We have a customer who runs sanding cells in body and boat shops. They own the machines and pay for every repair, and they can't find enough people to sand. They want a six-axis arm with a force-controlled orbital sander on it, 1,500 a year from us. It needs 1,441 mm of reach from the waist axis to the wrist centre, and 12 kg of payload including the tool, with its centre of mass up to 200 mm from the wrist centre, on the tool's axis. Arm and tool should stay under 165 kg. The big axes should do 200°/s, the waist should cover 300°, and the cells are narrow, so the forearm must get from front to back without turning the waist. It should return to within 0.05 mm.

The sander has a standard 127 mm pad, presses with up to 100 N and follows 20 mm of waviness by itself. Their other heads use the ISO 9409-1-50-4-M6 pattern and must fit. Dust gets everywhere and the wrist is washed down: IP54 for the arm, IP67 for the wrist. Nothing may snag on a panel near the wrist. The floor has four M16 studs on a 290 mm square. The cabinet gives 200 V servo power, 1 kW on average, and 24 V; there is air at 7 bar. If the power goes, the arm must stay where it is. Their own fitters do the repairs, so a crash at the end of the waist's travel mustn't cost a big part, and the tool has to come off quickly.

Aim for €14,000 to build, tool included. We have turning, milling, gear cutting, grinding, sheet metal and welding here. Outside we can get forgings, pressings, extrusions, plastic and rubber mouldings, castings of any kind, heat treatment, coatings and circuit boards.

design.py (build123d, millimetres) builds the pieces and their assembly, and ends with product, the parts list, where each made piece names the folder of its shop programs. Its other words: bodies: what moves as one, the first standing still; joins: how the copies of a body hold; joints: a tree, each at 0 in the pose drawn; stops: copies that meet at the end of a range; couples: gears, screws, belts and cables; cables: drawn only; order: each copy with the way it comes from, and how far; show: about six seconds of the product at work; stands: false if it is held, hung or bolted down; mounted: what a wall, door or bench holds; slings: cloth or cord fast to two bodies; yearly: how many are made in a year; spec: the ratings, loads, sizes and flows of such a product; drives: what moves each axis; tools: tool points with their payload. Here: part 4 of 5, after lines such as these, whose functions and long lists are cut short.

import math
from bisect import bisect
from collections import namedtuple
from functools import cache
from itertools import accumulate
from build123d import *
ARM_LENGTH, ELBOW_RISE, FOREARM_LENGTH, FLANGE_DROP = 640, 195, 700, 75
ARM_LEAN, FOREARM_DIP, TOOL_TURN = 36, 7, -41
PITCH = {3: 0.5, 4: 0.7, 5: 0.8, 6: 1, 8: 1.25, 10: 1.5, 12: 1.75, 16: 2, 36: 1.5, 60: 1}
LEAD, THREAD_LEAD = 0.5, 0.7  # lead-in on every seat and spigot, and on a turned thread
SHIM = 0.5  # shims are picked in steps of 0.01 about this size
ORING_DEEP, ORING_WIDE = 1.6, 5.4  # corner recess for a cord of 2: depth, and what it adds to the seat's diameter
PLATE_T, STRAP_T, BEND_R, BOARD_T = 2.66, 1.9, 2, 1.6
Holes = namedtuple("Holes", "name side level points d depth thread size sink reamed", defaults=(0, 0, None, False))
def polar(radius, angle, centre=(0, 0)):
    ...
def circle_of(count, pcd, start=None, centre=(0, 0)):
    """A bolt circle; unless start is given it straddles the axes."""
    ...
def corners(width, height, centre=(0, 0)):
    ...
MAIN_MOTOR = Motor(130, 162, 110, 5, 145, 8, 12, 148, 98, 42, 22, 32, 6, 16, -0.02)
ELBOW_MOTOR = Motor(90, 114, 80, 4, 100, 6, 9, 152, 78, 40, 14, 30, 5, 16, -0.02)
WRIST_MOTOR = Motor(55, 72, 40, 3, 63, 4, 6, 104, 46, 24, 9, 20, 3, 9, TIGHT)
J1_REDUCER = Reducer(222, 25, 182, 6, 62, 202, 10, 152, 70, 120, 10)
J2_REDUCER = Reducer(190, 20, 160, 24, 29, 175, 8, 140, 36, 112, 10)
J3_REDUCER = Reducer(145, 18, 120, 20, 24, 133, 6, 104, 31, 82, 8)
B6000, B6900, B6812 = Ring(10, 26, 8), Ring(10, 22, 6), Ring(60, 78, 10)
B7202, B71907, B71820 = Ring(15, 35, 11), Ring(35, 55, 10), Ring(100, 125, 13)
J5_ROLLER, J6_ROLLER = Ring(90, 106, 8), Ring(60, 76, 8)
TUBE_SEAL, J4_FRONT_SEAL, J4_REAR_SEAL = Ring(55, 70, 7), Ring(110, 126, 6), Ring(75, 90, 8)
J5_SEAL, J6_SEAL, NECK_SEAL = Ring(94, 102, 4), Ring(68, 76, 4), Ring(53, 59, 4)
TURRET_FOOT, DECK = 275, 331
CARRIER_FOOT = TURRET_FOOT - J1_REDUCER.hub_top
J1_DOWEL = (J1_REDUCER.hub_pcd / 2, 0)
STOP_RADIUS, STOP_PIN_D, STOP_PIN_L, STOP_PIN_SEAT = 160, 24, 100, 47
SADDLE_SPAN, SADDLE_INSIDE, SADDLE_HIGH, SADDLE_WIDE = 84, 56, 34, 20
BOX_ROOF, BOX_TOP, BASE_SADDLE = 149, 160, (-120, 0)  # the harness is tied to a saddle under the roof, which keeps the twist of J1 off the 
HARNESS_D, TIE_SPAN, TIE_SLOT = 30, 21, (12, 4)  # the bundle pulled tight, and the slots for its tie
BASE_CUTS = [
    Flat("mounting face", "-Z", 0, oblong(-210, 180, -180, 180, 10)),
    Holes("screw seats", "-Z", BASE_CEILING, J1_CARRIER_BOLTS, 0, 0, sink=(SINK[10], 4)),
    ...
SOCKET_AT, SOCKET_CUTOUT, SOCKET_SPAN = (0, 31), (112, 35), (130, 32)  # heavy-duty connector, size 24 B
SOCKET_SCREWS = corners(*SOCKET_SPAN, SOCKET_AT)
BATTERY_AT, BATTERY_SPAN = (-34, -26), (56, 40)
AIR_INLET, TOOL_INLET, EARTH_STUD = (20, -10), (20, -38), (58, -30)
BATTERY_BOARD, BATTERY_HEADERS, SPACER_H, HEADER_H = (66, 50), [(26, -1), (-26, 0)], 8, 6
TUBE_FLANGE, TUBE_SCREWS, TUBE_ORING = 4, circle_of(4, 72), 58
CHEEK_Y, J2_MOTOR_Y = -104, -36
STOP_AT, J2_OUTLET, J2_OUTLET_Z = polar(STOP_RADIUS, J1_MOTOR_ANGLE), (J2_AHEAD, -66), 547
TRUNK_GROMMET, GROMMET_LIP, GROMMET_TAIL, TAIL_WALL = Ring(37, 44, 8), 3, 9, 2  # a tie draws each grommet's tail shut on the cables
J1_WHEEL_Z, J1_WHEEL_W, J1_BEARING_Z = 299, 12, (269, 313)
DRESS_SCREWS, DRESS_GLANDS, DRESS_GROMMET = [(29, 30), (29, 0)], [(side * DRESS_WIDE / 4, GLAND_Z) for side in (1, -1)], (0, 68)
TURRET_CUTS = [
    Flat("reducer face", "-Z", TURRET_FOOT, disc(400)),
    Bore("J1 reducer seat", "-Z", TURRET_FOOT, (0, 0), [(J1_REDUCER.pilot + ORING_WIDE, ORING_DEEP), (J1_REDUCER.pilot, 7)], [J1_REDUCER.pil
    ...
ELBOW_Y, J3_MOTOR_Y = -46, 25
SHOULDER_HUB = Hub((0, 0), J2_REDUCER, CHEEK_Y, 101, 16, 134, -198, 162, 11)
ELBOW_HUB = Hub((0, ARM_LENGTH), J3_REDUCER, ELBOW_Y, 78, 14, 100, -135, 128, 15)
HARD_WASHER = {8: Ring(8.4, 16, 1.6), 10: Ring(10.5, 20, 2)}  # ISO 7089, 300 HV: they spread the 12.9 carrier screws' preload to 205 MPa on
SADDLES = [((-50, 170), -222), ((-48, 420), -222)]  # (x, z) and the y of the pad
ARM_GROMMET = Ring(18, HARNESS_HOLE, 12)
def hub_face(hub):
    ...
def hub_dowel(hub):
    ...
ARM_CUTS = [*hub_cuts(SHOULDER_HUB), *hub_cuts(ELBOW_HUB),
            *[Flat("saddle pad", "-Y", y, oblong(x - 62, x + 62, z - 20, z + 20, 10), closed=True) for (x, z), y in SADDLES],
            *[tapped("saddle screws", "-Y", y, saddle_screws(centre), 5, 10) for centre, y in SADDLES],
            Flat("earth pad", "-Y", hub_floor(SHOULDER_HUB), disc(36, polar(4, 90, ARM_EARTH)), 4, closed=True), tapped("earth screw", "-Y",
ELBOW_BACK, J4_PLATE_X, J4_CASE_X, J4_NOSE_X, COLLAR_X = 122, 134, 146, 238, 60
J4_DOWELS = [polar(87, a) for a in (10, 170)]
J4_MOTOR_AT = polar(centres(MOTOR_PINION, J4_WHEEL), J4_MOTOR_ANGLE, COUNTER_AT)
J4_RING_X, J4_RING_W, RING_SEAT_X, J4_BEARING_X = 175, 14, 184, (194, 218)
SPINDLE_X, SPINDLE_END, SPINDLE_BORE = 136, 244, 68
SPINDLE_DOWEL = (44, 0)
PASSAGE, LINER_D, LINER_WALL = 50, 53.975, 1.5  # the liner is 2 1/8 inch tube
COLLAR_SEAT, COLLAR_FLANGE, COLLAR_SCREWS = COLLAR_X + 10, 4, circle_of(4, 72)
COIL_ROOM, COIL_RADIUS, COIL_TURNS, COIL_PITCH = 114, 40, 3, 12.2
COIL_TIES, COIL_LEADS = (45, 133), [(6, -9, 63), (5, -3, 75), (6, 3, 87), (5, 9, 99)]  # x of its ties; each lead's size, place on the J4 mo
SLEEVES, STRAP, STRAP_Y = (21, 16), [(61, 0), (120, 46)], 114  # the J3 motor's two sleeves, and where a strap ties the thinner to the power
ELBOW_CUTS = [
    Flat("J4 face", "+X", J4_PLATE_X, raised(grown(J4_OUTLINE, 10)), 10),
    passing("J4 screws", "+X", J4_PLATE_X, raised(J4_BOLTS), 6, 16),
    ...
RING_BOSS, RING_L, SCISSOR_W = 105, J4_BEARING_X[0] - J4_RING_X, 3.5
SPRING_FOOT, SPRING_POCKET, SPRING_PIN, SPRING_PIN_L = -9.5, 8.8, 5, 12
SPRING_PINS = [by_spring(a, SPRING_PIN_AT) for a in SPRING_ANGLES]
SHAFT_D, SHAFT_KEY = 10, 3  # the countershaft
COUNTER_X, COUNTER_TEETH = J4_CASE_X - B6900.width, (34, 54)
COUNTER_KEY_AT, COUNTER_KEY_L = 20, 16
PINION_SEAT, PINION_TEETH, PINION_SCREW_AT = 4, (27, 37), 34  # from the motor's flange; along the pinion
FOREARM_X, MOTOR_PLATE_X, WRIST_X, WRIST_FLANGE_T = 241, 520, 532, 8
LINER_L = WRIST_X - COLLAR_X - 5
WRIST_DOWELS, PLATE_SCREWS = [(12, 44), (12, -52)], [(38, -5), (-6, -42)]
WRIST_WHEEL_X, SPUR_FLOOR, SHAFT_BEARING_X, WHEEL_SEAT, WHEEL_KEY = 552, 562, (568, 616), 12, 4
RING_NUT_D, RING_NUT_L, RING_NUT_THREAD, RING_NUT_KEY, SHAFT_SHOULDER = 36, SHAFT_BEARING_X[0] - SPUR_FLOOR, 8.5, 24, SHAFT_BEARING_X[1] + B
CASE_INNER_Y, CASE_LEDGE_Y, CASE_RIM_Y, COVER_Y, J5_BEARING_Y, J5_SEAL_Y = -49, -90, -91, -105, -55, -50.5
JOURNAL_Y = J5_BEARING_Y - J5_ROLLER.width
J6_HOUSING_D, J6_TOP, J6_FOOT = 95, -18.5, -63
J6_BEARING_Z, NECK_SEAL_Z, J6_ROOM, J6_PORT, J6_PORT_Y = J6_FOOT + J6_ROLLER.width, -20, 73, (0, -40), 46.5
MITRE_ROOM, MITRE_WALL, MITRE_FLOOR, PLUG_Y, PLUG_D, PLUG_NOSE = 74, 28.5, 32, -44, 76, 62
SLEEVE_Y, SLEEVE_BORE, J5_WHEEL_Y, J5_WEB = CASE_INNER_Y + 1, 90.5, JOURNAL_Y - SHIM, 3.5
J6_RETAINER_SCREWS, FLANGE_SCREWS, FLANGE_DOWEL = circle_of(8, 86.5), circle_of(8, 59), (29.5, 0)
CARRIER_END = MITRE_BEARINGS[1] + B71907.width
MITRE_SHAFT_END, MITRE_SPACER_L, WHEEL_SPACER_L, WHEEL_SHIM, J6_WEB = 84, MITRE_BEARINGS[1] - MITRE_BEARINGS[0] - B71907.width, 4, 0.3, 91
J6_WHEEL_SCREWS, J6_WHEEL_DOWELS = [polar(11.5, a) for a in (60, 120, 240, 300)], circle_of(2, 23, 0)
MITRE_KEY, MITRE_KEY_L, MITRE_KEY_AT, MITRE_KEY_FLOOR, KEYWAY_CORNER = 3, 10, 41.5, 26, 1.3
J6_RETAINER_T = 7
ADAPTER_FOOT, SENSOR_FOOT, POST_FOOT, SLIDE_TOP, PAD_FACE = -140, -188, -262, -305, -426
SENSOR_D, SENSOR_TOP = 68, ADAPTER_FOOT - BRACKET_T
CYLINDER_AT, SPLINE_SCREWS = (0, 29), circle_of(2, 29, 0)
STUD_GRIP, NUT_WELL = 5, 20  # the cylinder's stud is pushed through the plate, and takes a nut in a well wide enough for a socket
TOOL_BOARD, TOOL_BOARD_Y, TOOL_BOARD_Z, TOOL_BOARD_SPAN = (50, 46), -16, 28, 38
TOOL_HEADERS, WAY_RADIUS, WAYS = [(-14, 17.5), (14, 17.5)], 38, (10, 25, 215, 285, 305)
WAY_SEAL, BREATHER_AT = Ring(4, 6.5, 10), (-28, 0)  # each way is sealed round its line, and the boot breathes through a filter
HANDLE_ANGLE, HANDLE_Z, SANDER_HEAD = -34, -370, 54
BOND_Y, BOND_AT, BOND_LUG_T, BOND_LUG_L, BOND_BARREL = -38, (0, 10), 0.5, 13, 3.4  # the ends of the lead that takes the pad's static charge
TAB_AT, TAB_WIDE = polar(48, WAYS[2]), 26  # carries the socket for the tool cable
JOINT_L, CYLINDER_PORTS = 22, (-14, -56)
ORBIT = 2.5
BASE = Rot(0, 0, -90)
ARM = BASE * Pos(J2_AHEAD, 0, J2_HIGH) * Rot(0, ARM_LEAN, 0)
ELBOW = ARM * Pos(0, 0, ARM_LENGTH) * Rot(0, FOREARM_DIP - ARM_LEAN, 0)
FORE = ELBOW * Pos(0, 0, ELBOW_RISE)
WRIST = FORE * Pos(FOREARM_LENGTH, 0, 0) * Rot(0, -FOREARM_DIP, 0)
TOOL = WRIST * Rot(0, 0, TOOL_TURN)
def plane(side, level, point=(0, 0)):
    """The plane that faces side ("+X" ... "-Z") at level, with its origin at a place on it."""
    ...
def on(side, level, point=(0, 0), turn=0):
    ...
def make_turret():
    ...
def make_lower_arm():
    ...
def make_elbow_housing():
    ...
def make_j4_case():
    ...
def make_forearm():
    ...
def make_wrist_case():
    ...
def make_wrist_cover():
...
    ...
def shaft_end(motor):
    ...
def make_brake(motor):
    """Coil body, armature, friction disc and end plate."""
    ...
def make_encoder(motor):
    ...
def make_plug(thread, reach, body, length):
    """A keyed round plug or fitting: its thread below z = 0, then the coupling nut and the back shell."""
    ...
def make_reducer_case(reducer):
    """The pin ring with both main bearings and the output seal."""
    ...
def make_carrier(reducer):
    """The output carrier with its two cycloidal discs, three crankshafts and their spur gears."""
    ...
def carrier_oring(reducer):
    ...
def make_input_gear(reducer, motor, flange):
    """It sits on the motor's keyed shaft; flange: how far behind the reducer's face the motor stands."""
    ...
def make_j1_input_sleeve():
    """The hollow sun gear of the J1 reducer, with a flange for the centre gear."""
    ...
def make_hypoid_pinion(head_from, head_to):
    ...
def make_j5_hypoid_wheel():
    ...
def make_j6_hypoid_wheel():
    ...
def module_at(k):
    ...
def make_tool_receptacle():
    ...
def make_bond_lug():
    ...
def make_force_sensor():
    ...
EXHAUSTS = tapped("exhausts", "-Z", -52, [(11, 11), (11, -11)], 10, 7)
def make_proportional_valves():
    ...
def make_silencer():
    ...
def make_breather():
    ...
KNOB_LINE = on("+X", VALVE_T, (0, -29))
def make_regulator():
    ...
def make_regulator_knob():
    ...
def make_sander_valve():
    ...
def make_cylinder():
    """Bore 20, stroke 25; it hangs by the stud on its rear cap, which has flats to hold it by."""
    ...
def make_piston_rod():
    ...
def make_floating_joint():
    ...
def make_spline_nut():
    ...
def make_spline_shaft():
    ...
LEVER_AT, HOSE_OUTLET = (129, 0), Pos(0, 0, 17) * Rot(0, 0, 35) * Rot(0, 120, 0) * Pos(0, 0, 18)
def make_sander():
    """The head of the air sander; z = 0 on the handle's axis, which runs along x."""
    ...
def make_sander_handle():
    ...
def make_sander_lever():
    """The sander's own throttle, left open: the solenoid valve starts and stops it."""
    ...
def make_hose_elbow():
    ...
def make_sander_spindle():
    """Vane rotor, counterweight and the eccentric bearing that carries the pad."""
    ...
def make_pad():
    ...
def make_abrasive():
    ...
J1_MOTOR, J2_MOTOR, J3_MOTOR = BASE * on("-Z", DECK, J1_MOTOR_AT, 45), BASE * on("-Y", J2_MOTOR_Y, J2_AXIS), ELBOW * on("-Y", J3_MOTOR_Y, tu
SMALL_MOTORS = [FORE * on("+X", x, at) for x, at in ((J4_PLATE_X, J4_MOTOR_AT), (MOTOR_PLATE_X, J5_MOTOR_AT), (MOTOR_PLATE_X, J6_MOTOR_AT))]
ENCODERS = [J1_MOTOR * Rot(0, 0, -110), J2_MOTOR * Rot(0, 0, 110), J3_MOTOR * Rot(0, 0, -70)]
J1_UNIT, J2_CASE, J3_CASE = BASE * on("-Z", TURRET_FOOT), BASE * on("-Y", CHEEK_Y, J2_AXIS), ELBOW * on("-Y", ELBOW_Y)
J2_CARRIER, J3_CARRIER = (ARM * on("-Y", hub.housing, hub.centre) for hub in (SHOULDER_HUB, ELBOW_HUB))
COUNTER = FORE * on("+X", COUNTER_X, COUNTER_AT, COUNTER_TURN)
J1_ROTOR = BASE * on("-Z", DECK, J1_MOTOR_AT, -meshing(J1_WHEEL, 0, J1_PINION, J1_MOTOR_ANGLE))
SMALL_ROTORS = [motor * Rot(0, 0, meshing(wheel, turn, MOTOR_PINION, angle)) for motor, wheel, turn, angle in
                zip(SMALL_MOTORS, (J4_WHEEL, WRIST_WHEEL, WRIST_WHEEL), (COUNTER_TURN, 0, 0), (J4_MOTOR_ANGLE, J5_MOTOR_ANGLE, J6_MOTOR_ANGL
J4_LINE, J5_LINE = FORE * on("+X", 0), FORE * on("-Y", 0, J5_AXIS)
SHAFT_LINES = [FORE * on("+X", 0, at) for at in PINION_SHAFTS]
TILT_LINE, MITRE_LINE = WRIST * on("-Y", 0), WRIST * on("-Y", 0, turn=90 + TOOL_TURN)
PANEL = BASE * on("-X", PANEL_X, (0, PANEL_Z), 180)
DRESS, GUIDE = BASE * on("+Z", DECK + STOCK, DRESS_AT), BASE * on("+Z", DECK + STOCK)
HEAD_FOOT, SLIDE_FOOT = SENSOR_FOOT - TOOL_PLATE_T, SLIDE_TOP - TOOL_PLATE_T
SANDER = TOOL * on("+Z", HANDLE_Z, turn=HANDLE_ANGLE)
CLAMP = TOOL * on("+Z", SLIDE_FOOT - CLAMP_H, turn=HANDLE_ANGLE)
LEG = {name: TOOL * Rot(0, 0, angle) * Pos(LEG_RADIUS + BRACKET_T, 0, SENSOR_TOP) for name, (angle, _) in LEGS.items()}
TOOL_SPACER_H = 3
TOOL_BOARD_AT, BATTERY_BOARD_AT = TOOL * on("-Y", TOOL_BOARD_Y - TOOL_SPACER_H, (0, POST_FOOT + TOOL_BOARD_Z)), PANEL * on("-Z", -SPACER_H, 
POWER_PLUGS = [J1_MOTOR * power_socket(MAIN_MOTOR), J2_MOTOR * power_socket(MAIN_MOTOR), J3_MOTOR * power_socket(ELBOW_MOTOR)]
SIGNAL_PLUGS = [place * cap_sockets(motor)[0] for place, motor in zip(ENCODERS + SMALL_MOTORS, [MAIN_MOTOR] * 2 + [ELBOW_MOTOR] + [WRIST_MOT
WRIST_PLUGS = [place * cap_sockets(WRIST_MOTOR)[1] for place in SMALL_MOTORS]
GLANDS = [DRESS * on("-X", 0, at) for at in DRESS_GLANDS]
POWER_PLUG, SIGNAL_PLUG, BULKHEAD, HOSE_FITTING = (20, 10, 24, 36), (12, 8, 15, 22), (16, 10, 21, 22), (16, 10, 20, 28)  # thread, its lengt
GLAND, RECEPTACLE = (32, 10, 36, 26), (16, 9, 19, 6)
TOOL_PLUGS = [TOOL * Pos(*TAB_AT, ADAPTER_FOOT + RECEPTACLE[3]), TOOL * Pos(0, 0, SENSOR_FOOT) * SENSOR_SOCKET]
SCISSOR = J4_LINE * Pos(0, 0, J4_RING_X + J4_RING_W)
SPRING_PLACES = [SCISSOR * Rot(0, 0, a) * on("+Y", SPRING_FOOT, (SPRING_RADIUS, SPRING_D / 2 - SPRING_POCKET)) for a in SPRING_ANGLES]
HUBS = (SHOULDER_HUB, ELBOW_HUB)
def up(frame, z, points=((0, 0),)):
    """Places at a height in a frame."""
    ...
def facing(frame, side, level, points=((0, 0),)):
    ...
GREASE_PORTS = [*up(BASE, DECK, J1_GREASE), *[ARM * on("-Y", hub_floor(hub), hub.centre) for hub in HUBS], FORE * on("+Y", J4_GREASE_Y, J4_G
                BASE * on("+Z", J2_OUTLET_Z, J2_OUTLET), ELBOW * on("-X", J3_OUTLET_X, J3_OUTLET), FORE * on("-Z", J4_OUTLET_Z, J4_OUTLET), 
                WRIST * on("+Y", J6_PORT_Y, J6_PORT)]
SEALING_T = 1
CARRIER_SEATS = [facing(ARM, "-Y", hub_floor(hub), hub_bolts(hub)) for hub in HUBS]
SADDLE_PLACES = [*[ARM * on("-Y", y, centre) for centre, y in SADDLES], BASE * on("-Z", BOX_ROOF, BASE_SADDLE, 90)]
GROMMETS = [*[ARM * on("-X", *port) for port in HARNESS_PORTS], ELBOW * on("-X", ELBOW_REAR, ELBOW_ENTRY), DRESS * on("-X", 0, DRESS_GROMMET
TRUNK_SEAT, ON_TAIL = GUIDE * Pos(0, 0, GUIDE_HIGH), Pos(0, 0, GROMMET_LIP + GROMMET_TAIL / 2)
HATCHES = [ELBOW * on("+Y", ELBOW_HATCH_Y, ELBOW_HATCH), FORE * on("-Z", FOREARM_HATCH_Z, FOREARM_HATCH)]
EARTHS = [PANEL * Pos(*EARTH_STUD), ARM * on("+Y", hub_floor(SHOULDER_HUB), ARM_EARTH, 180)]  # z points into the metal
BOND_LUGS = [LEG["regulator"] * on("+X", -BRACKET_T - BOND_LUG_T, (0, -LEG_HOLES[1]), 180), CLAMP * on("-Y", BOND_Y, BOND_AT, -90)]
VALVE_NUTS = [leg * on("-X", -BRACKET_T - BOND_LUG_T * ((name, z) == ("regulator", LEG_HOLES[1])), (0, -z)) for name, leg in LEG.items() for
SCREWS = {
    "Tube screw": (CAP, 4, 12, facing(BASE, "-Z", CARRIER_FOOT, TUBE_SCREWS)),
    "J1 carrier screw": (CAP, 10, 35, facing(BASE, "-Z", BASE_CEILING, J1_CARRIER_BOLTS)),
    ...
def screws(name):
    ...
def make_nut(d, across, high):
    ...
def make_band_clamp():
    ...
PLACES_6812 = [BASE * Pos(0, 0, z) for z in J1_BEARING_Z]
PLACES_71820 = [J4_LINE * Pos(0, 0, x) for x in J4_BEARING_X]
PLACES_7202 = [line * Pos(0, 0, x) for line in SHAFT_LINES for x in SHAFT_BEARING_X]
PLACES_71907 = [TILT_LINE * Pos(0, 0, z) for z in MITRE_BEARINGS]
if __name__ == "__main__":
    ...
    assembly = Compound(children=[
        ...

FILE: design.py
        EARTHS[0] * Pos(0, 0, PLATE_T) * make_nut(5, 8, 4.7),  # Earth nut-1
        *[place * make_nut(4, 7, 3.2) for place in facing(PANEL, "-Z", 0, SOCKET_SCREWS)],  # Socket nut
        PANEL * Pos(*AIR_INLET, PLATE_T) * make_plug(*BULKHEAD),  # Air inlet-1
        PANEL * Pos(*TOOL_INLET, PLATE_T) * make_plug(*BULKHEAD),  # Tool socket-1
        *[place * make_plug(*GLAND) for place in GLANDS],  # Conduit gland
        *[place * make_nut(16, 20, 4) for place in facing(PANEL, "-Z", 0, [AIR_INLET, TOOL_INLET]) + facing(TOOL, "-Z", SENSOR_TOP, [TAB_AT])],  # Lock nut
        *[place * make_nut(32, 36, 5) for place in facing(DRESS, "+X", STRAP_T, DRESS_GLANDS)],  # Gland nut
        BASE * Pos(0, 0, CARRIER_FOOT) * make_cable_tube(),  # Cable tube-1
        BASE * Pos(0, 0, CARRIER_FOOT + TUBE_FLANGE + ORING_DEEP / 2) * make_oring(TUBE_ORING),  # Tube O-ring-1
        BASE * Pos(*J1_DOWEL, CARRIER_FOOT - 9) * make_dowel(8, 20),  # Base dowel-1
        J1_UNIT * make_carrier(J1_REDUCER),  # J1 carrier-1
        J1_UNIT * make_reducer_case(J1_REDUCER),  # J1 reducer case-1
        BASE * Pos(0, 0, J1_BEARING_Z[0]) * make_j1_input_sleeve(),  # J1 sun gear-1
        BASE * Pos(0, 0, J1_WHEEL_Z) * make_j1_centre_gear(),  # Centre gear-1
        *[place * make_inner_ring_6812() for place in PLACES_6812],  # Inner ring 6812
        *[place * make_outer_ring_6812() for place in PLACES_6812],  # Outer ring 6812
        BASE * make_turret(),  # Turret-1
        BASE * on("-Z", DECK) * make_lip_seal(TUBE_SEAL),  # Tube seal-1
        J1_UNIT * Pos(0, 0, -ORING_DEEP / 2) * make_oring(J1_REDUCER.pilot),  # J1 case O-ring-1
        BASE * on("-Z", TURRET_FOOT + STOP_PIN_SEAT, STOP_AT) * make_stop_pin(),  # Stop pin-1
        GUIDE * make_harness_guide(),  # Harness guide-1
        TRUNK_SEAT * make_grommet(TRUNK_GROMMET),  # Trunk grommet-1
        TRUNK_SEAT * ON_TAIL * make_tail_tie(TRUNK_GROMMET),  # Trunk tie-1
        DRESS * make_dress_bracket(),  # Dress bracket-1
        *[place * make_stator(MAIN_MOTOR) for place in (J1_MOTOR, J2_MOTOR)],  # Main stator
        *[place * make_rotor(MAIN_MOTOR) for place in (J1_ROTOR, J2_MOTOR)],  # Main rotor
        *[place * make_brake(MAIN_MOTOR) for place in (J1_MOTOR, J2_MOTOR)],  # Main brake
        *[place * make_encoder(MAIN_MOTOR) for place in ENCODERS[:2]],  # Main encoder
        *[place * Pos(0, 0, ORING_DEEP / 2) * make_oring(MAIN_MOTOR.pilot) for place in (J1_MOTOR, J2_MOTOR)],  # Main motor O-ring
        J1_ROTOR * Pos(0, 0, MAIN_MOTOR.pilot_h + 1) * make_j1_pinion(),  # J1 pinion-1
        J1_ROTOR * Pos(0, 0, MAIN_MOTOR.shaft_l + 1) * make_washer(6.4, 30, 3),  # Pinion washer-1
        J2_CASE * make_reducer_case(J2_REDUCER),  # J2 reducer case-1
        J2_CARRIER * make_carrier(J2_REDUCER),  # J2 carrier-1
        J2_CASE * make_input_gear(J2_REDUCER, MAIN_MOTOR, J2_MOTOR_Y - CHEEK_Y),  # J2 input gear-1
        J2_CASE * Pos(0, 0, -ORING_DEEP / 2) * make_oring(J2_REDUCER.pilot),  # J2 case O-ring-1
        J2_CARRIER * Pos(0, 0, J2_REDUCER.hub_top - ORING_DEEP / 2) * make_oring(carrier_oring(J2_REDUCER)),  # J2 carrier O-ring-1
        ARM * make_lower_arm(),  # Lower arm-1
        *[ARM * on("+Y", hub_face(hub) - 6, hub_dowel(hub)) * make_dowel(6, 16) for hub in HUBS],  # Arm dowel
        ARM * on("-Y", SHOULDER_HUB.cap_y, SHOULDER_HUB.centre) * make_shoulder_cap(),  # Shoulder cap-1
        ARM * on("-Y", ELBOW_HUB.cap_y, ELBOW_HUB.centre) * make_elbow_cap(),  # Elbow cap-1
        ARM * on("-Y", ELBOW_HUB.cap_y - ELBOW_HUB.cap_h + 6, ELBOW_HUB.centre) * make_cap_plug(),  # Cap plug-1
        *[place * make_saddle() for place in SADDLE_PLACES],  # Saddle
        *[place * make_grommet(ARM_GROMMET) for place in GROMMETS],  # Grommet
        *[place * ON_TAIL * make_tail_tie(ARM_GROMMET) for place in GROMMETS],  # Grommet tie
        J3_CASE * make_reducer_case(J3_REDUCER),  # J3 reducer case-1
        J3_CARRIER * make_carrier(J3_REDUCER),  # J3 carrier-1
        J3_CASE * Rot(0, 0, -90) * make_input_gear(J3_REDUCER, ELBOW_MOTOR, J3_MOTOR_Y - ELBOW_Y),  # J3 input gear-1
        J3_CASE * Pos(0, 0, -ORING_DEEP / 2) * make_oring(J3_REDUCER.pilot),  # J3 case O-ring-1
        J3_CARRIER * Pos(0, 0, J3_REDUCER.hub_top - ORING_DEEP / 2) * make_oring(carrier_oring(J3_REDUCER)),  # J3 carrier O-ring-1
        ELBOW * make_elbow_housing(),  # Elbow housing-1
        ELBOW * Pos(0, STRAP_Y, 0) * make_sleeve_strap(),  # Sleeve strap-1
        SADDLE_PLACES[2] * make_harness_tie(),  # Harness tie-1
        J3_MOTOR * make_stator(ELBOW_MOTOR),  # Elbow stator-1
        J3_MOTOR * make_rotor(ELBOW_MOTOR),  # Elbow rotor-1
        J3_MOTOR * make_brake(ELBOW_MOTOR),  # Elbow brake-1
        ENCODERS[2] * make_encoder(ELBOW_MOTOR),  # Elbow encoder-1
        J3_MOTOR * Pos(0, 0, ORING_DEEP / 2) * make_oring(ELBOW_MOTOR.pilot),  # Elbow motor O-ring-1
        *[place * make_stator(WRIST_MOTOR) for place in SMALL_MOTORS],  # Wrist stator
        *[place * make_rotor(WRIST_MOTOR) for place in SMALL_ROTORS],  # Wrist rotor
        *[place * make_brake(WRIST_MOTOR) for place in SMALL_MOTORS],  # Wrist brake
        *[place * make_encoder(WRIST_MOTOR) for place in SMALL_MOTORS],  # Wrist encoder
        *[place * Pos(0, 0, ORING_DEEP / 2) * make_oring(WRIST_MOTOR.pilot) for place in SMALL_MOTORS],  # Wrist motor O-ring
        *[place * Pos(0, 0, PINION_SEAT) * make_motor_pinion() for place in SMALL_ROTORS],  # Motor pinion
        *[place * make_plug(*POWER_PLUG) for place in POWER_PLUGS],  # Power plug
        *[place * make_plug(*SIGNAL_PLUG) for place in SIGNAL_PLUGS],  # Encoder plug
        *[place * make_plug(*SIGNAL_PLUG) for place in WRIST_PLUGS],  # Wrist power plug
        FORE * on("+X", COIL_TIES[0], J4_MOTOR_AT) * make_motor_tie(),  # Motor tie-1
        J4_LINE * Pos(0, 0, COIL_TIES[1]) * make_liner_tie(),  # Liner tie-1
        J4_LINE * Pos(0, 0, J4_PLATE_X) * make_j4_plate(),  # J4 plate-1
        FORE * make_j4_case(),  # J4 case-1
        *[place * make_dowel(6, 28) for place in up(J4_LINE, J4_PLATE_X - 6, J4_DOWELS)],  # J4 dowel
        COUNTER * make_countershaft(),  # Countershaft-1
        COUNTER * Pos(SHAFT_D / 2 - 0.6 * SHAFT_KEY, 0, COUNTER_KEY_AT) * make_key(SHAFT_KEY, COUNTER_KEY_L),  # Countershaft key-1
        COUNTER * Pos(0, 0, B6900.width) * make_j4_wheel(),  # J4 wheel-1
        COUNTER * make_inner_ring(B6900),  # Inner ring 6900-1
        COUNTER * make_outer_ring(B6900),  # Outer ring 6900-1
        COUNTER * Pos(0, 0, COUNTER_TEETH[1]) * make_inner_ring(B6000),  # Inner ring 6000-1
        COUNTER * Pos(0, 0, COUNTER_TEETH[1]) * make_outer_ring(B6000),  # Outer ring 6000-1
        J4_LINE * Pos(0, 0, J4_RING_X) * make_j4_ring_gear(),  # Ring gear-1
        SCISSOR * make_scissor_gear(),  # Scissor gear-1
        *[place * make_dowel(SPRING_PIN, SPRING_PIN_L) for place in up(SCISSOR, SCISSOR_W - SPRING_PIN_L, SPRING_PINS)],  # Scissor pin
        *[place * make_scissor_spring() for place in SPRING_PLACES],  # Scissor spring
        J4_LINE * Pos(0, 0, SPINDLE_X) * make_j4_spindle(),  # J4 spindle-1
        J4_LINE * Pos(*SPINDLE_DOWEL, SPINDLE_END - 8) * make_dowel(6, 16),  # Spindle dowel-1
        *[place * make_inner_ring(B71820) for place in PLACES_71820],  # Inner ring 71820
        *[place * make_outer_ring(B71820) for place in PLACES_71820],  # Outer ring 71820
        PLACES_71820[0] * Pos(0, 0, B71820.width) * make_preload_ring(),  # Preload ring-1
        FORE * on("-X", J4_NOSE_X) * make_lip_seal(J4_FRONT_SEAL),  # J4 front seal-1
        J4_LINE * Pos(0, 0, J4_CASE_X - J4_REAR_SEAL.width) * make_lip_seal(J4_REAR_SEAL),  # J4 rear seal-1
        J4_LINE * Pos(0, 0, WRIST_X - LINER_L) * make_liner(),  # Bore liner-1
        J4_LINE * Pos(0, 0, COLLAR_X - 4) * make_liner_collar(),  # Liner collar-1
        FORE * make_forearm(),  # Forearm-1
        *[place * make_service_cover() for place in HATCHES],  # Service cover
        J4_LINE * Pos(0, 0, MOTOR_PLATE_X) * make_motor_plate(),  # Motor plate-1
        *[place * make_dowel(6, 28) for place in up(J4_LINE, MOTOR_PLATE_X - 8, WRIST_DOWELS)],  # Wrist dowel
        FORE * make_wrist_case(),  # Wrist case-1
        FORE * make_wrist_cover(),  # Wrist cover-1
        SHAFT_LINES[0] * Pos(0, 0, WRIST_WHEEL_X + LEAD) * make_hypoid_pinion(652, 663),  # J5 hypoid pinion-1
        SHAFT_LINES[1] * Pos(0, 0, WRIST_WHEEL_X + LEAD) * make_hypoid_pinion(654, 666),  # J6 hypoid pinion-1
        *[line * Pos(0, 0, WRIST_WHEEL_X) * make_wrist_wheel() for line in SHAFT_LINES],  # Wrist wheel
        *[line * Pos(WHEEL_SEAT / 2 - 0.6 * WHEEL_KEY, 0, WRIST_WHEEL_X + LEAD + 8) * make_key(WHEEL_KEY, 12) for line in SHAFT_LINES],  # Wheel key
        *[line * Pos(0, 0, WRIST_WHEEL_X - 2) * make_washer(5.3, 18, 2) for line in SHAFT_LINES],  # Wheel washer
        *[place * make_inner_ring(B7202) for place in PLACES_7202],  # Inner ring 7202
        *[place * make_outer_ring(B7202) for place in PLACES_7202],  # Outer ring 7202
        *[line * Pos(0, 0, SHAFT_BEARING_X[0] + B7202.width) * make_shaft_spacer() for line in SHAFT_LINES],  # Shaft spacer
        *[line * Pos(0, 0, SHAFT_BEARING_X[0] + B7202.width) * make_outer_spacer() for line in SHAFT_LINES],  # Outer spacer
        *[line * Pos(0, 0, SHAFT_SHOULDER) * make_washer(25, 34.8, SHIM) for line in SHAFT_LINES],  # Pinion shim
        *[line * Pos(0, 0, SPUR_FLOOR) * make_ring_nut() for line in SHAFT_LINES],  # Ring nut
        J5_LINE * Pos(0, 0, -J5_BEARING_Y) * make_inner_ring(J5_ROLLER),  # J5 inner ring-1
        J5_LINE * Pos(0, 0, -J5_BEARING_Y) * make_outer_ring(J5_ROLLER),  # J5 outer ring-1
        J5_LINE * Pos(0, 0, -JOURNAL_Y) * make_j5_retainer(),  # J5 retainer-1
        J5_LINE * Pos(0, 0, -J5_SEAL_Y) * make_lip_seal(J5_SEAL),  # J5 seal-1
        WRIST * make_tilting_housing(),  # Tilting housing-1
        TILT_LINE * Pos(0, 0, -SLEEVE_Y) * make_wear_sleeve(),  # Wear sleeve-1
        TILT_LINE * Pos(0, 0, -JOURNAL_Y) * make_washer(90.1, 94.8, SHIM),  # J5 wheel shim-1
        TILT_LINE * Pos(0, 0, -PLUG_Y) * make_bearing_plug(),  # Bearing carrier-1
        *[place * make_inner_ring(B71907) for place in PLACES_71907],  # Inner ring 71907
        *[place * make_outer_ring(B71907) for place in PLACES_71907],  # Outer ring 71907
        PLACES_71907[0] * Pos(0, 0, -SHIM) * make_washer(35.1, 41, SHIM),  # Mitre shim-1
        PLACES_71907[0] * Pos(0, 0, B71907.width) * make_mitre_spacer(),  # Mitre spacer-1
        TILT_LINE * Pos(0, 0, CARRIER_END) * make_wheel_spacer(),  # Wheel spacer-1
        TILT_LINE * make_j5_hypoid_wheel(),  # J5 hypoid wheel-1
        MITRE_LINE * make_j6_hypoid_wheel(),  # J6 hypoid wheel-1
        MITRE_LINE * make_mitre_shaft(),  # Mitre shaft-1
        MITRE_LINE * Pos(0, 0, MITRE_SHAFT_END) * make_wheel_shim(),  # J6 wheel shim-1

        *[place * make_dowel(5, 16) for place in up(MITRE_LINE, MITRE_SHAFT_END - 8.5, J6_WHEEL_DOWELS)],  # J6 wheel dowel
        TOOL * on("-Z", 0, turn=90) * make_mitre_ring(),  # Mitre ring-1
        TOOL * Rot(0, 0, 90) * Pos(MITRE_KEY_FLOOR, 0, -MITRE_KEY_AT) * make_key(MITRE_KEY, MITRE_KEY_L),  # Mitre key-1
        TOOL * Pos(0, 0, -FLANGE_DROP) * make_flange(),  # Flange-1
        WRIST * Pos(0, 0, J6_FOOT - SHIM) * make_washer(60.1, 65, SHIM),  # Flange shim-1
        WRIST * Pos(0, 0, J6_FOOT) * make_inner_ring(J6_ROLLER),  # J6 inner ring-1
        WRIST * Pos(0, 0, J6_FOOT) * make_outer_ring(J6_ROLLER),  # J6 outer ring-1
        WRIST * Pos(0, 0, J6_BEARING_Z) * make_flange_nut(),  # Flange nut-1
        WRIST * on("-Z", NECK_SEAL_Z) * make_lip_seal(NECK_SEAL),  # Neck seal-1
        WRIST * Pos(0, 0, J6_FOOT - J6_RETAINER_T) * make_j6_retainer(),  # J6 retainer-1
        WRIST * Pos(0, 0, J6_FOOT - J6_RETAINER_T) * make_lip_seal(J6_SEAL),  # J6 seal-1
        TOOL * Pos(*FLANGE_DOWEL, -FLANGE_DROP - 5) * make_dowel(4, 10),  # Flange dowel-1
        TOOL * Pos(0, 0, ADAPTER_FOOT) * make_tool_adapter(),  # Tool adapter-1
        TOOL * Pos(0, 0, SENSOR_TOP) * make_valve_bracket(),  # Valve bracket-1
        TOOL * Pos(0, 0, SENSOR_FOOT) * make_force_sensor(),  # Force sensor-1
        TOOL * Pos(*TAB_AT, ADAPTER_FOOT) * make_tool_receptacle(),  # Tool receptacle-1
        *[place * make_plug(*SIGNAL_PLUG) for place in TOOL_PLUGS],  # Tool plug
        LEG["valves"] * make_proportional_valves(),  # Proportional valves-1
        *[place * make_silencer() for place in facing(LEG["valves"], "-Z", EXHAUSTS.level + 6, EXHAUSTS.points)],  # Silencer
        *[place * make_nut(4, 7, 3.2) for place in VALVE_NUTS],  # Valve nut
        *[place * make_bond_lug() for place in BOND_LUGS],  # Bond lug
        LEG["regulator"] * make_regulator(),  # Regulator-1
        LEG["regulator"] * KNOB_LINE * Pos(0, 0, 5) * make_regulator_knob(),  # Regulator knob-1
        LEG["sander valve"] * make_sander_valve(),  # Sander valve-1
        TOOL * Pos(0, 0, POST_FOOT) * make_compliance_body(),  # Compliance body-1
        *[TOOL * Pos(*polar(WAY_RADIUS, a), SENSOR_FOOT - WAY_SEAL.width) * make_washer(*WAY_SEAL) for a in WAYS],  # Line seal
        *[place * make_washer(3.2, 6, TOOL_SPACER_H) for place in up(TOOL_BOARD_AT, -TOOL_SPACER_H, circle_of(2, TOOL_BOARD_SPAN, 90))],  # Tool board spacer
        TOOL_BOARD_AT * make_tool_board(),  # Tool board-1
        TOOL * Pos(*CYLINDER_AT, HEAD_FOOT) * make_cylinder(),  # Air cylinder-1
        TOOL * Pos(*CYLINDER_AT, HEAD_FOOT + STUD_GRIP) * make_nut(8, 13, 4),  # Cylinder nut-1
        TOOL * Pos(*CYLINDER_AT, HEAD_FOOT) * make_piston_rod(),  # Piston rod-1
        TOOL * Pos(*CYLINDER_AT, SLIDE_TOP) * make_floating_joint(),  # Floating joint-1
        TOOL * Pos(0, 0, POST_FOOT) * make_spline_nut(),  # Spline nut-1
        TOOL * Pos(0, 0, SLIDE_FOOT + 11) * make_spline_shaft(),  # Spline shaft-1
        TOOL * Pos(0, 0, SLIDE_FOOT) * make_slide_plate(),  # Slide plate-1
        TOOL * Pos(*BREATHER_AT, SLIDE_TOP - 7) * make_breather(),  # Breather-1
        TOOL * Pos(0, 0, SLIDE_FOOT) * make_boot(),  # Boot-1
        *[TOOL * on("+Z", z, turn=turn) * make_band_clamp() for z, turn in ((HEAD_FOOT + 3, 90), (SLIDE_FOOT + 2, 0))],  # Band clamp
        CLAMP * make_sander_clamp(),  # Sander clamp-1
        SANDER * make_sander(),  # Sander head-1
        SANDER * make_sander_handle(),  # Sander handle-1
        SANDER * make_sander_lever(),  # Sander lever-1
        SANDER * on("+X", 174) * make_hose_elbow(),  # Hose fitting-1
        SANDER * make_sander_spindle(),  # Sander spindle-1
        SANDER * Pos(ORBIT, 0, PAD_FACE - HANDLE_Z) * make_pad(),  # Pad-1
        SANDER * Pos(ORBIT, 0, PAD_FACE - HANDLE_Z) * make_abrasive(),  # Abrasive-1
        *screws("Tube screw"),  # Tube screw
        *screws("J1 carrier screw"),  # J1 carrier screw
        *screws("Base saddle screw"),  # Base saddle screw
        *screws("Panel screw"),  # Panel screw
        *screws("Socket screw"),  # Socket screw
        *screws("Earth screw"),  # Earth screw
        *screws("Battery screw"),  # Battery screw
        *screws("Centre gear screw"),  # Centre gear screw
        *screws("J1 case screw"),  # J1 case screw
        *screws("J1 motor screw"),  # J1 motor screw
        *screws("J2 motor screw"),  # J2 motor screw
        *screws("J2 case screw"),  # J2 case screw
        *[port * make_washer(8.2, 14, SEALING_T) for port in GREASE_PORTS],  # Sealing washer
        *screws("Grease plug"),  # Grease plug
        *screws("Bracket screw"),  # Bracket screw
        *screws("Guide screw"),  # Guide screw
        *screws("Pinion screw"),  # Pinion screw
        *screws("J2 draw screw"),  # J2 draw screw
        *screws("J3 draw screw"),  # J3 draw screw
        *[seat * make_washer(*HARD_WASHER[10]) for seat in CARRIER_SEATS[0]],  # J2 carrier washer
        *screws("J2 carrier screw"),  # J2 carrier screw
        *[seat * make_washer(*HARD_WASHER[8]) for seat in CARRIER_SEATS[1]],  # J3 carrier washer
        *screws("J3 carrier screw"),  # J3 carrier screw
        *screws("Cap screw"),  # Cap screw
        *screws("Saddle screw"),  # Saddle screw
        *screws("J3 case screw"),  # J3 case screw
        *screws("J3 motor screw"),  # J3 motor screw
        *screws("J4 case screw"),  # J4 case screw
        *screws("J4 motor screw"),  # J4 motor screw
        *screws("Elbow cover screw"),  # Elbow cover screw
        *screws("Collar screw"),  # Collar screw
        *screws("Wrist draw screw"),  # Wrist draw screw
        *screws("Ring gear screw"),  # Ring gear screw
        *screws("Forearm screw"),  # Forearm screw
        *screws("Wrist screw"),  # Wrist screw
        *screws("Plate screw"),  # Plate screw
        *screws("Wrist motor screw"),  # Wrist motor screw
        *screws("J5 retainer screw"),  # J5 retainer screw
        *screws("Cover screw"),  # Cover screw
        *screws("Forearm cover screw"),  # Forearm cover screw
        *screws("Wheel screw"),  # Wheel screw
        *screws("J5 wheel screw"),  # J5 wheel screw
        *screws("Bearing carrier screw"),  # Bearing carrier screw
        *screws("J6 retainer screw"),  # J6 retainer screw
        *screws("J6 wheel screw"),  # J6 wheel screw
        *screws("Adapter screw"),  # Adapter screw
        *screws("Sensor screw"),  # Sensor screw
        *screws("Head screw"),  # Head screw
        *screws("Spline nut screw"),  # Spline nut screw
        *screws("Tool board screw"),  # Tool board screw
        *screws("Valve screw"),  # Valve screw
        *screws("Slide screw"),  # Slide screw
        *screws("Slide set screw"),  # Slide set screw
        *screws("Clamp screw"),  # Clamp screw
        *screws("Pinch screw"),  # Pinch screw
        *screws("Bond screw"),  # Bond screw
    ])


# ================================================================ the product
def copies(names):
    """Copies by their names, parted by commas. A name without a number is the only copy, or every screw of that kind."""
    out = []
    for name in (n.strip() for n in names.split(",")):
        count = len(SCREWS[name][3]) if name in SCREWS else 1
        out += [name] if name.rpartition("-")[2].isdigit() else [f"{name}-{k + 1}" for k in range(count)]
    return out


def several(name, count):
    return ", ".join(f"{name}-{k + 1}" for k in range(count))


def spot(frame, *point):
    return [round(v, 3) for v in (frame * Pos(*point)).position]


def way(frame, side="+Z"):
    direction = plane(side, 0).z_dir if isinstance(side, str) else Vector(side).normalized()
    return [round(v, 6) for v in (frame * Pos(direction)).position - frame.position]


def threads(*cuts):
    return [{"male": False, "d": c.size, "pitch": PITCH[c.size], "from": spot(on(c.side, c.level, p), 0, 0, 0), "to": spot(on(c.side, c.level, p), 0, 0, -c.thread)}
            for c in cuts if isinstance(c, Holes) and c.thread for p in c.points]


def thread(d, pitch, frame, start, end, male=False):
    return [{"male": male, "d": d, "pitch": pitch, "from": spot(frame, 0, 0, start), "to": spot(frame, 0, 0, end)}]


def made(folder, material, finish, cuts=(), *more_threads):
    return {"folder": folder, "material": material, "finish": finish, "threads": sum(more_threads, threads(*cuts))}


def bought(name, finish, material, grams, tapped_holes=()):
    return {"bought": name, "finish": finish, "material": material, "grams": grams, "threads": list(tapped_holes)}


def motor_pieces(prefix, name, motor, cap, grams):
    return {f"{prefix} stator": bought(name, "black paint", "steel", grams[0], thread(20, 1, power_socket(motor), 0, -12) if motor is not WRIST_MOTOR else ()),
            f"{prefix} rotor": bought(name, "steel", "steel", grams[1], threads(shaft_end(motor))),
            f"{prefix} brake": bought(name, "zinc steel", "steel", grams[2]),
            f"{prefix} encoder": bought(name, cap, "PBT-GF30", grams[3], [t for socket in cap_sockets(motor) for t in thread(12, 1, socket, 0, -9)])}


def plug_piece(name, size, pitch, finish, grams):
    return bought(name, finish, "brass", grams, thread(size[0], pitch, Location(), 0, -size[1], True))


def seal_piece(seal):
    return bought("rotary shaft lip seal {} x {} x {} FKM".format(*seal), "#5a3428 rubber", "rubber FKM", round(seal.outside * seal.width / 25))


def oring_piece(bore, cord=2):
    return {"bought": f"ORING {bore}x{cord}"}


def hinge(name, parent, child, frame, side="+Z", limits=None):
    joint = {"name": name, "type": "hinge", "on": parent, "moves": child, "at": spot(frame, 0, 0, 0), "axis": way(frame, side)}
    return {**joint, "range": limits} if limits else joint


def geared(follows, drive, ratio, between, unit=False):
    return {"follows": follows, "drive": drive, "ratio": ratio, "between": copies(between), **({"unit": True} if unit else {})}


def joined(how, *pairs):
    return [[*copies(pair), how] for pair in pairs]


def put(names, frame=None, side="+Z", travel=60):
    step = {"put": [names] if names[0] == "@" else copies(names)}
    return step if frame is None else {**step, "from": way(frame, side), "travel": travel}


def bring(names, frame, *moves):
    """A step whose way out is several straight moves: (side, travel)."""
    return {**put(names), "path": [[round(v * travel, 3) for v in way(frame, side)] for side, travel in moves]}


def wound(names, frame, angle):
    """A step that comes in turned by an angle, and is then turned home."""
    return {**put(names, frame), "turn": {"at": spot(frame, 0, 0, 0), "axis": way(frame), "angle": angle}}


def tied(names):
    return {**put(names), "in_place": "tied"}


def drive(name, travel=90):
    """The step that screws in every screw of a kind, or one of them."""
    kind, _, number = name.partition("-")
    return put(name, SCREWS[kind][3][int(number or 1) - 1], travel=travel)


def group(name, *steps):
    return {"group": name, "steps": list(steps)}


def bearing(size, k):
    return f"Inner ring {size}-{k}, Outer ring {size}-{k}"


def servo(prefix, k):
    return ", ".join(f"{prefix} {part}-{k}" for part in ("stator", "rotor", "brake", "encoder"))


def greased(k):
    return put(f"Sealing washer-{k}", GREASE_PORTS[k - 1], travel=150), drive(f"Grease plug-{k}", 150)


def earthed(k):
    return put(f"Earth lug-{k}", EARTHS[k - 1], "-Z", 90), put(f"Earth washer-{k}", EARTHS[k - 1], "-Z", 90), drive(f"Earth screw-{k}")


def dowelled(k, frame):
    """A reducer gets the arm's dowel on the bench."""
    return group(f"J{k} reducer", put(f"J{k} reducer case, J{k} carrier, J{k} input gear"), put(f"Arm dowel-{k - 1}", frame))


def small_drive(k):
    """A wrist motor gets its pinion and both its plugs on the bench."""
    frame = SMALL_MOTORS[k - 1]
    return group(f"J{k + 3} motor", put(servo("Wrist", k)), put(f"Motor pinion-{k}", frame), drive(f"Wrist draw screw-{k}"), put(f"Wrist motor O-ring-{k}", frame),
                 put(f"Wrist power plug-{k}", frame, "-Z"), put(f"Encoder plug-{k + 3}", frame, "-Z"))


def pinion_shaft(k):
    line, name = SHAFT_LINES[k - 1], f"J{k + 4} shaft"
    stack = (bearing(7202, 2 * k), f"Shaft spacer-{k}", f"Outer spacer-{k}", bearing(7202, 2 * k - 1))
    return (group(name, put(f"J{k + 4} hypoid pinion"), *[put(names, line, "-Z", 100) for names in stack]), put(f"Pinion shim-{k}", line, "-Z", 120), put("@" + name, line, "-Z", 180),
            put(f"Ring nut-{k}", line, "-Z"), bring(f"Wheel key-{k}", line, ("+X", 3), ("-Z", 60)))


def via(body, frame, *stations):
    """Stations of a cable on a body: (x, y, z), or (x, y, z, direction) where it is held straight."""
    return [(body, Vector(spot(frame, *s[:3])), Vector(way(frame, s[3])) if len(s) > 3 else None) for s in stations]


def aimed(stations):
    """Gives each free station the direction between its neighbours."""
    near = zip(stations[:1] + stations, stations, stations[1:] + stations[-1:])
    return [(body, at, aim or sum(((q - p).normalized() for p, q in ((a[1], at), (at, b[1])) if (q - p).length), Vector()).normalized()) for a, (body, at, aim), b in near]


def lane(trunk, radius, angle, step=1):
    """One cable's own line within a bundle; with a step of -1 the angle holds at the far end."""
    out, across = [], Vector(1, 0.1, 0.05)
    for body, at, aim in aimed(trunk)[::step]:
        across = (across - aim * across.dot(aim)).normalized()
        u, v = polar(radius, angle)
        out.append((body, at + across * u + aim.cross(across) * v, aim))
    return out[::step]


def cable(d, *runs, finish="black rubber"):
    return {"d": d, "finish": finish, "through": [[body, [round(v, 2) for v in at], [round(v, 4) for v in aim]] for body, at, aim in aimed(sum(runs, []))]}


def into(body, place, plug):
    return via(body, place, (0, 0, plug[3], "-Z"))


def gripped(body, seat, grommet, inward=True):
    """Stations at both ends of a grommet."""
    ends = (GROMMET_LIP + GROMMET_TAIL, -grommet.width)
    return via(body, seat, *[(0, 0, z, "-Z" if inward else "+Z") for z in ends[::1 if inward else -1]])


# Bundles: up the J1 tube, through the lower arm, under the shoulder, and through the hollow wrist. All lines are robot cable for a twist of 360 degrees a metre.
# One slack turn in the base leaves 970 between the two ties, so that J1 twists the harness by 175 degrees a metre at most
J1_SLACK = [(68, 145), (81, 130), (86, 98), (90, 73), (91, 61), (93, 45), (79, 34), (63, 48), (46, 93)]  # radius and height at each eighth of the turn
J1_TRUNK = (via("base", BASE, (*BASE_SADDLE, BOX_ROOF - SADDLE_HIGH + HARNESS_D / 2, "+X"), *[(*polar(r, 45 * k - 90), z) for k, (r, z) in enumerate(J1_SLACK)], (0, 0, 190, "+Z"), (0, 0, 215, "+Z"))
            + gripped("turret", TRUNK_SEAT, TRUNK_GROMMET, False))
# The loop behind the shoulder is 630 long; the way over the J2 motor takes 483 of it with the arm fully forward
J2_LOOP = via("turret", BASE, (-22, -12, 422), (-84, -30, 458), (-180, -62, 503)) + via("arm", ARM, (-288, -96, -57), (-245, -140, 86)) + gripped("arm", GROMMETS[0], ARM_GROMMET)
ARM_TRUNK = (J2_LOOP + via("arm", ARM, (-50, -172, 195, "+Z"), (-48, -174, 400, "+Z"), (-52, -162, 470)) + gripped("arm", GROMMETS[1], ARM_GROMMET, False) + via("arm", ARM, (-185, -115, 492), (-235, -45, 510))
             + via("elbow", ELBOW, (-232, 22, 55), (-160, 24, 106)) + gripped("elbow", GROMMETS[2], ARM_GROMMET))
TOOL_TRUNK = (via("turret", BASE, (-22, -6, 407, (-4, -2, 2)), (-76, -53, 404)) + gripped("turret", GROMMETS[3], ARM_GROMMET, False)
              + via("turret", BASE, (-248, -60, 327), (-224, -116, 213), (-120, -181, 191), (-55, -236, 274), (-10, -255, 386)) + via("arm", ARM, (-74, -263, 30)))
# The tool's lines arch far enough behind the elbow to lie over its hub with the forearm folded down
WRIST_TRUNK = (via("elbow", FORE, (-172, -9, -84), (-40, -9, -34), (62, 0, 0, "+X")) + via("forearm", FORE, (300, 0, 0, "+X"), (545, 0, 0, "+X"), (640, 2, 16))
               + via("wrist", WRIST, (0, 0, -30, "-Z")) + via("flange", TOOL, (0, 0, -84, "-Z")))


def through_j1(radius, angle):
    """A line from the tie on the base's saddle, round the slack turn and up the J1 tube."""
    return lane(J1_TRUNK, 0.7 * radius, angle, -1)[:1] + lane(J1_TRUNK, radius, angle, -1)[1:]


def from_module(k, across=0, along=0):
    return via("base", PANEL, (SOCKET_AT[0] + module_at(k) + across, SOCKET_AT[1] + along, PLATE_T - 14, "-Z"))


def saddled(x, out):
    """A line under both saddles of the lower arm, x from their middle and out from the arm."""
    return via("arm", ARM, *[(u + x, y - out, z, "+Z") for (u, z), y in SADDLES])


def down_way(k):
    """Through one of the holes in the compliance body's plate."""
    return via("flange", TOOL, *[(*polar(WAY_RADIUS, WAYS[k]), z, "-Z") for z in (SENSOR_FOOT, HEAD_FOOT)])


def into_header(body, board, at):
    return via(body, board, (*at, BOARD_T + HEADER_H))


def round_liner(k):
    """A lead of the J5 or J6 motor: tied to the J4 motor, loosely round the liner two by two, tied to the liner, and on between liner and spindle."""
    (_, side, angle), (y, z), (out, ahead) = COIL_LEADS[k], J4_MOTOR_AT, corners(6, 6)[k]
    top, gap = z + WRIST_MOTOR.side / 2 + 3, (LINER_D + SPINDLE_BORE) / 4
    return (via("elbow", FORE, (-14, y + side, top - 17), (COIL_TIES[0] - 20, y + side, top, "+X"), (COIL_TIES[0] + 8, y + side, top, "+X"))
            + via("elbow", FORE, *[(COLLAR_SEAT + 13 + ahead + COIL_PITCH * turn / 360, *polar(COIL_RADIUS + out, turn - 10)) for turn in range(-45, 360 * COIL_TURNS + 46, 45)])
            + via("forearm", FORE, (COIL_TIES[1], *polar(LINER_D / 2 + 3, angle)), *[(x, *polar(gap, angle + 35), "+X") for x in (165, 264)]))


CABLES = [
    cable(10, from_module(0), through_j1(6, 0), via("turret", BASE, (-11, 6, 389), (-36, 3, 399), (-95, 0, 372), (-121, 10, 381)), into("turret", POWER_PLUGS[0], POWER_PLUG)),
    cable(10, from_module(1), through_j1(6, 120), via("turret", BASE, (-8, -2, 470, "+Z"), (25, -18, 531)), into("turret", POWER_PLUGS[1], POWER_PLUG)),
    cable(9, from_module(2, 0, 7), through_j1(13.5, 60), via("turret", BASE, (-22, -2, 390), (-45, -17, 397), (-89, -36, 365)), via("turret", GLANDS[0], (0, 0, -10, "+Z"))),
    cable(6, from_module(5, -3, 11), through_j1(15, 95), via("turret", BASE, (-30, -22, 440), (-75, -30, 495)), into("turret", SIGNAL_PLUGS[0], SIGNAL_PLUG)),
    cable(6, from_module(5, 3, 11), through_j1(15, 25), via("turret", BASE, (1, 33, 390), (24, 74, 369), (87, 105, 345), (103, 126, 356)), into("turret", SIGNAL_PLUGS[1], SIGNAL_PLUG)),
    cable(6, from_module(5, -3, 4), through_j1(15, 124), via("turret", BASE, (-31, -20, 392), (-66, -59, 371)), via("turret", GLANDS[1], (0, 0, -10, "+Z"))),
    # each wrist motor has one cable for power and brake, and one for its encoder
    cable(6, from_module(2, 0, -7), through_j1(15, 153), lane(ARM_TRUNK, 5.7, 0), into("elbow", WRIST_PLUGS[0], SIGNAL_PLUG)),
    cable(5, from_module(5, 3, 4), through_j1(15, 182), lane(ARM_TRUNK, 5.7, 60), into("elbow", SIGNAL_PLUGS[3], SIGNAL_PLUG)),
    cable(6, from_module(3, 0, 7), through_j1(15, 211), lane(ARM_TRUNK, 5.7, 120), round_liner(0), via("forearm", FORE, (315, -28, 39)), into("forearm", WRIST_PLUGS[1], SIGNAL_PLUG)),
    cable(5, from_module(5, -3, -3), through_j1(15, 240), lane(ARM_TRUNK, 5.7, 180), round_liner(1), via("forearm", FORE, (315, -28, 30)), into("forearm", SIGNAL_PLUGS[4], SIGNAL_PLUG)),
    cable(6, from_module(3, 0, -7), through_j1(15, 269), lane(ARM_TRUNK, 5.7, 240), round_liner(2), via("forearm", FORE, (300, -36, 18), (330, -62, -15)), into("forearm", WRIST_PLUGS[2], SIGNAL_PLUG)),
    cable(5, from_module(5, 3, -3), through_j1(15, 298), lane(ARM_TRUNK, 5.7, 300), round_liner(3), via("forearm", FORE, (300, -33, 10), (330, -45, -18)), into("forearm", SIGNAL_PLUGS[5], SIGNAL_PLUG)),
    # the J3 motor's power and encoder lines go on outside, in sleeves; their loops wind round the elbow's hub as the forearm swings over backward
    cable(SLEEVES[0], via("turret", GLANDS[0], (0, 0, GLAND[3], "+Z")), via("turret", BASE, (-223, -62, 312), (-204, -123, 223), (-82, -189, 227), (-11, -244, 298), (14, -259, 390)), via("arm", ARM, (-51, -252, 26)), saddled(15, 15),
          via("arm", ARM, (20, -264, 601), (92, -266, 690)), via("elbow", ELBOW, (177, -176, -20), (150, -49, 30), (108, 13, 16)), into("elbow", POWER_PLUGS[2], POWER_PLUG), finish="#26262e rubber"),
    cable(SLEEVES[1], via("turret", GLANDS[1], (0, 0, GLAND[3], "+Z")), via("turret", BASE, (-205, -96, 321), (-188, -136, 250), (-88, -173, 246), (-24, -211, 313), (-3, -233, 400)), via("arm", ARM, (-74, -240, 26)), saddled(-5, 9),
          via("arm", ARM, (-35, -243, 587), (27, -240, 683)), via("elbow", ELBOW, (196, -207, 32), (215, -105, 63), (158, 41, 46), *[(STRAP[1][0], STRAP_Y + y, STRAP[1][1], "+Y") for y in (0, 22)]), into("elbow", SIGNAL_PLUGS[2], SIGNAL_PLUG)),
    # air for the tool, its 24 V and bus cable, and the force sensor's cable
    cable(8, via("base", PANEL, (*AIR_INLET, -7.3, "-Z")), through_j1(6, 240), lane(TOOL_TRUNK, 3.6, 330), saddled(-6, 27),
          via("arm", ARM, (-82, -232, 540)), via("elbow", ELBOW, (-186, -143, 44), (-214, -62, 85)), lane(WRIST_TRUNK, 5, 0),
          via("flange", TOOL, (0, 11, -107), (14, 25, -117), (68, 45, -103), (68, 76, -86), (31, 92, -86)), via("flange", LEG["sander valve"], (19, 0, 14, "-Z")), finish="white plastic"),
    cable(6, via("base", PANEL, (TOOL_INLET[0] - 3.5, TOOL_INLET[1], -7.3, "-Z")), via("base", BASE, (-145, -2, 115)), through_j1(15, 327), lane(TOOL_TRUNK, 4.6, 205), saddled(-19, 24),
          via("arm", ARM, (-96, -236, 535)), via("elbow", ELBOW, (-192, -138, 31), (-220, -56, 74)), lane(WRIST_TRUNK, 6, 120),
          via("flange", TOOL, (-2, -24, -112, "-Y"), (-14, -54, -100), (-34, -48, -88)), into("flange", TOOL_PLUGS[0], SIGNAL_PLUG)),
    cable(5, via("base", PANEL, (TOOL_INLET[0] + 3.5, TOOL_INLET[1], -7.3, "-Z")), through_j1(15, 356), lane(TOOL_TRUNK, 4.6, 95), saddled(-20, 10),
          via("arm", ARM, (-100, -220, 532)), via("elbow", ELBOW, (-200, -138, 52), (-224, -60, 96)), lane(WRIST_TRUNK, 6, 240),
          via("flange", TOOL, (-6, 26, -116, "+Y"), (-22, 100, -120), (-30, 146, -140), (-46, 100, -158)), into("flange", TOOL_PLUGS[1], SIGNAL_PLUG)),
    # on the tool: hose to the sander, air to the regulator, the valves and both ends of the cylinder, and the leads of board and valves
    cable(4, via("flange", TOOL, (*TAB_AT, ADAPTER_FOOT - RECEPTACLE[1], "-Z")), down_way(2), into_header("flange", TOOL_BOARD_AT, TOOL_HEADERS[0])),
    cable(11, via("flange", LEG["sander valve"], (11, -8, -58, "-Z")), via("slide", SANDER, (34, 62, 96), (84, 62, 66), (140, 52, 42)),
          via("slide", SANDER * on("+X", 174) * HOSE_OUTLET, (0, 0, 0, "-Z")), finish="white plastic"),
    cable(4, via("flange", LEG["sander valve"], (11, 17, -28, "+Y")), via("flange", TOOL, (-60, 0, -168)), via("flange", LEG["regulator"], (11, -14, -28, "+Y")), finish="white plastic"),
    cable(4, via("flange", LEG["regulator"], (11, 14, -28, "+Y")), via("flange", LEG["valves"], (11, -21, -28, "+Y")), finish="white plastic"),
    *[cable(4, via("flange", LEG["valves"], (x, 21, -22, "+Y")), down_way(k), via("flange", TOOL, (15, CYLINDER_AT[1], HEAD_FOOT + z)), finish="blue plastic")
      for x, k, z in zip((15, 6), (1, 0), CYLINDER_PORTS)],
    cable(4, via("flange", LEG["valves"], (6, -21, -16, "-Y")), down_way(3), into_header("flange", TOOL_BOARD_AT * Pos(-2, 0), TOOL_HEADERS[1])),
    cable(4, via("flange", LEG["sander valve"], (8, -13, -6, "-Y")), via("flange", TOOL, (*polar(44, 30), -149), (*polar(40, -10), -151), (*polar(39, -42), -162)), down_way(4),
          into_header("flange", TOOL_BOARD_AT * Pos(4, 0), TOOL_HEADERS[1])),
    # the bonding lead hangs beside the boot, with slack for the stroke
    cable(2.5, via("flange", BOND_LUGS[0], (0, BOND_LUG_L, BOND_BARREL / 2, (0, 2, 1))), via("flange", TOOL, (*polar(58, -97), -220)), via("slide", TOOL, (*polar(68, -92), -292), (*polar(53, -88), -330)),
          via("slide", BOND_LUGS[1], (0, BOND_LUG_L, BOND_BARREL / 2, "-Y"))),
    # in the base: cells to the board, board to the encoder lines, and the earth
    cable(3, via("base", PANEL, (*BATTERY_AT, PLATE_T - 5, "-Z"), (*BATTERY_AT, -2 * SPACER_H, "-Z")), via("base", BATTERY_BOARD_AT, (13, 0, 23)), into_header("base", BATTERY_BOARD_AT, BATTERY_HEADERS[0]), finish="red plastic"),
    cable(4, into_header("base", BATTERY_BOARD_AT, BATTERY_HEADERS[1]), via("base", PANEL, (12, -4, -42), (module_at(5), SOCKET_AT[1] - 11, PLATE_T - 14, "+Z")), finish="grey plastic"),
    cable(4, via("base", PANEL, (EARTH_STUD[0], EARTH_STUD[1] + 16, -3, (0, 1, -1)), (55, 4, -30), (50, SOCKET_AT[1], PLATE_T - 14, "+Z")), finish="green plastic"),
    # the lower arm carries no motor, and so has an earth wire of its own
    cable(4, from_module(0, -13), through_j1(10, 185), J2_LOOP, via("arm", ARM, (-45, -172, 115), (-6, -170, 75)),
          via("arm", EARTHS[1], (0, 16, -3, (0, -1, 0.4))), finish="green plastic"),
]

YELLOW, BLACK, ANODISED = "#f0cd0a paint", "#222226 paint", "#222226 anodised"
ALU, CAST, GEAR_STEEL = "aluminium 6061-T6", "aluminium A356", "case-hardening steel 16MnCr5"  # the castings that carry load are heat treated to T6
MAIN_SERVO = "AC servo motor 200 V 1.8 kW, 6 N m, 4900 rpm, flange 130, with 24 V brake, absolute encoder and thermal protector"
ELBOW_SERVO = "AC servo motor 200 V 1 kW, 2.9 N m, 5000 rpm, flange 90, with 24 V brake, absolute encoder and thermal protector"
WRIST_SERVO = "AC servo motor 200 V 380 W, 0.6 N m, 6000 rpm, flange 55, with 24 V brake, absolute encoder and thermal protector"
J1_GEARING, J2_GEARING, J3_GEARING = "hollow cycloidal reducer 490 N m, 32.5:1", "cycloidal reducer 600 N m, 121:1", "cycloidal reducer 245 N m, 108:1"
J5_GEARING, J6_GEARING = "hypoid reducer set 30:1, lapped pair", "hypoid reducer set 20:1, lapped pair"
J4_BEARING, J5_BEARING = "angular contact ball bearing 71820, 100 x 125 x 13", "crossed roller bearing 90 x 106 x 8"
PINION_BEARING, MITRE_BEARING, J6_BEARING = "angular contact ball bearing 7202 B, 15 x 35 x 11", "angular contact ball bearing 71907, 35 x 55 x 10", "crossed roller bearing 60 x 76 x 8, preloaded"
AIR_CYLINDER, BALL_SPLINE, AIR_SANDER = "double-acting low-friction air cylinder 20 x 25, 6 bar", "ball spline 10 x 90 with flanged nut", "air vane motor 6.2 bar, 12000 rpm, as a random orbital sander 127 with orbit 5"
CARRIER_WASHERS = [several(f"{joint} carrier washer", len(seats)) for joint, seats in zip(("J2", "J3"), CARRIER_SEATS)]
ELBOW_BEND, WRIST_BEND = FOREARM_DIP - ARM_LEAN, 90 - FOREARM_DIP

product = {
    "name": "Six-axis industrial sanding arm",
    "yearly": 1500,
    "pieces": {
        "Base": made("base", "cast iron", BLACK, BASE_CUTS),
        "Turret": made("turret", CAST, YELLOW, TURRET_CUTS),
        "Lower arm": made("lower_arm", CAST, YELLOW, ARM_CUTS),
        "Elbow housing": made("elbow_housing", CAST, YELLOW, ELBOW_CUTS),
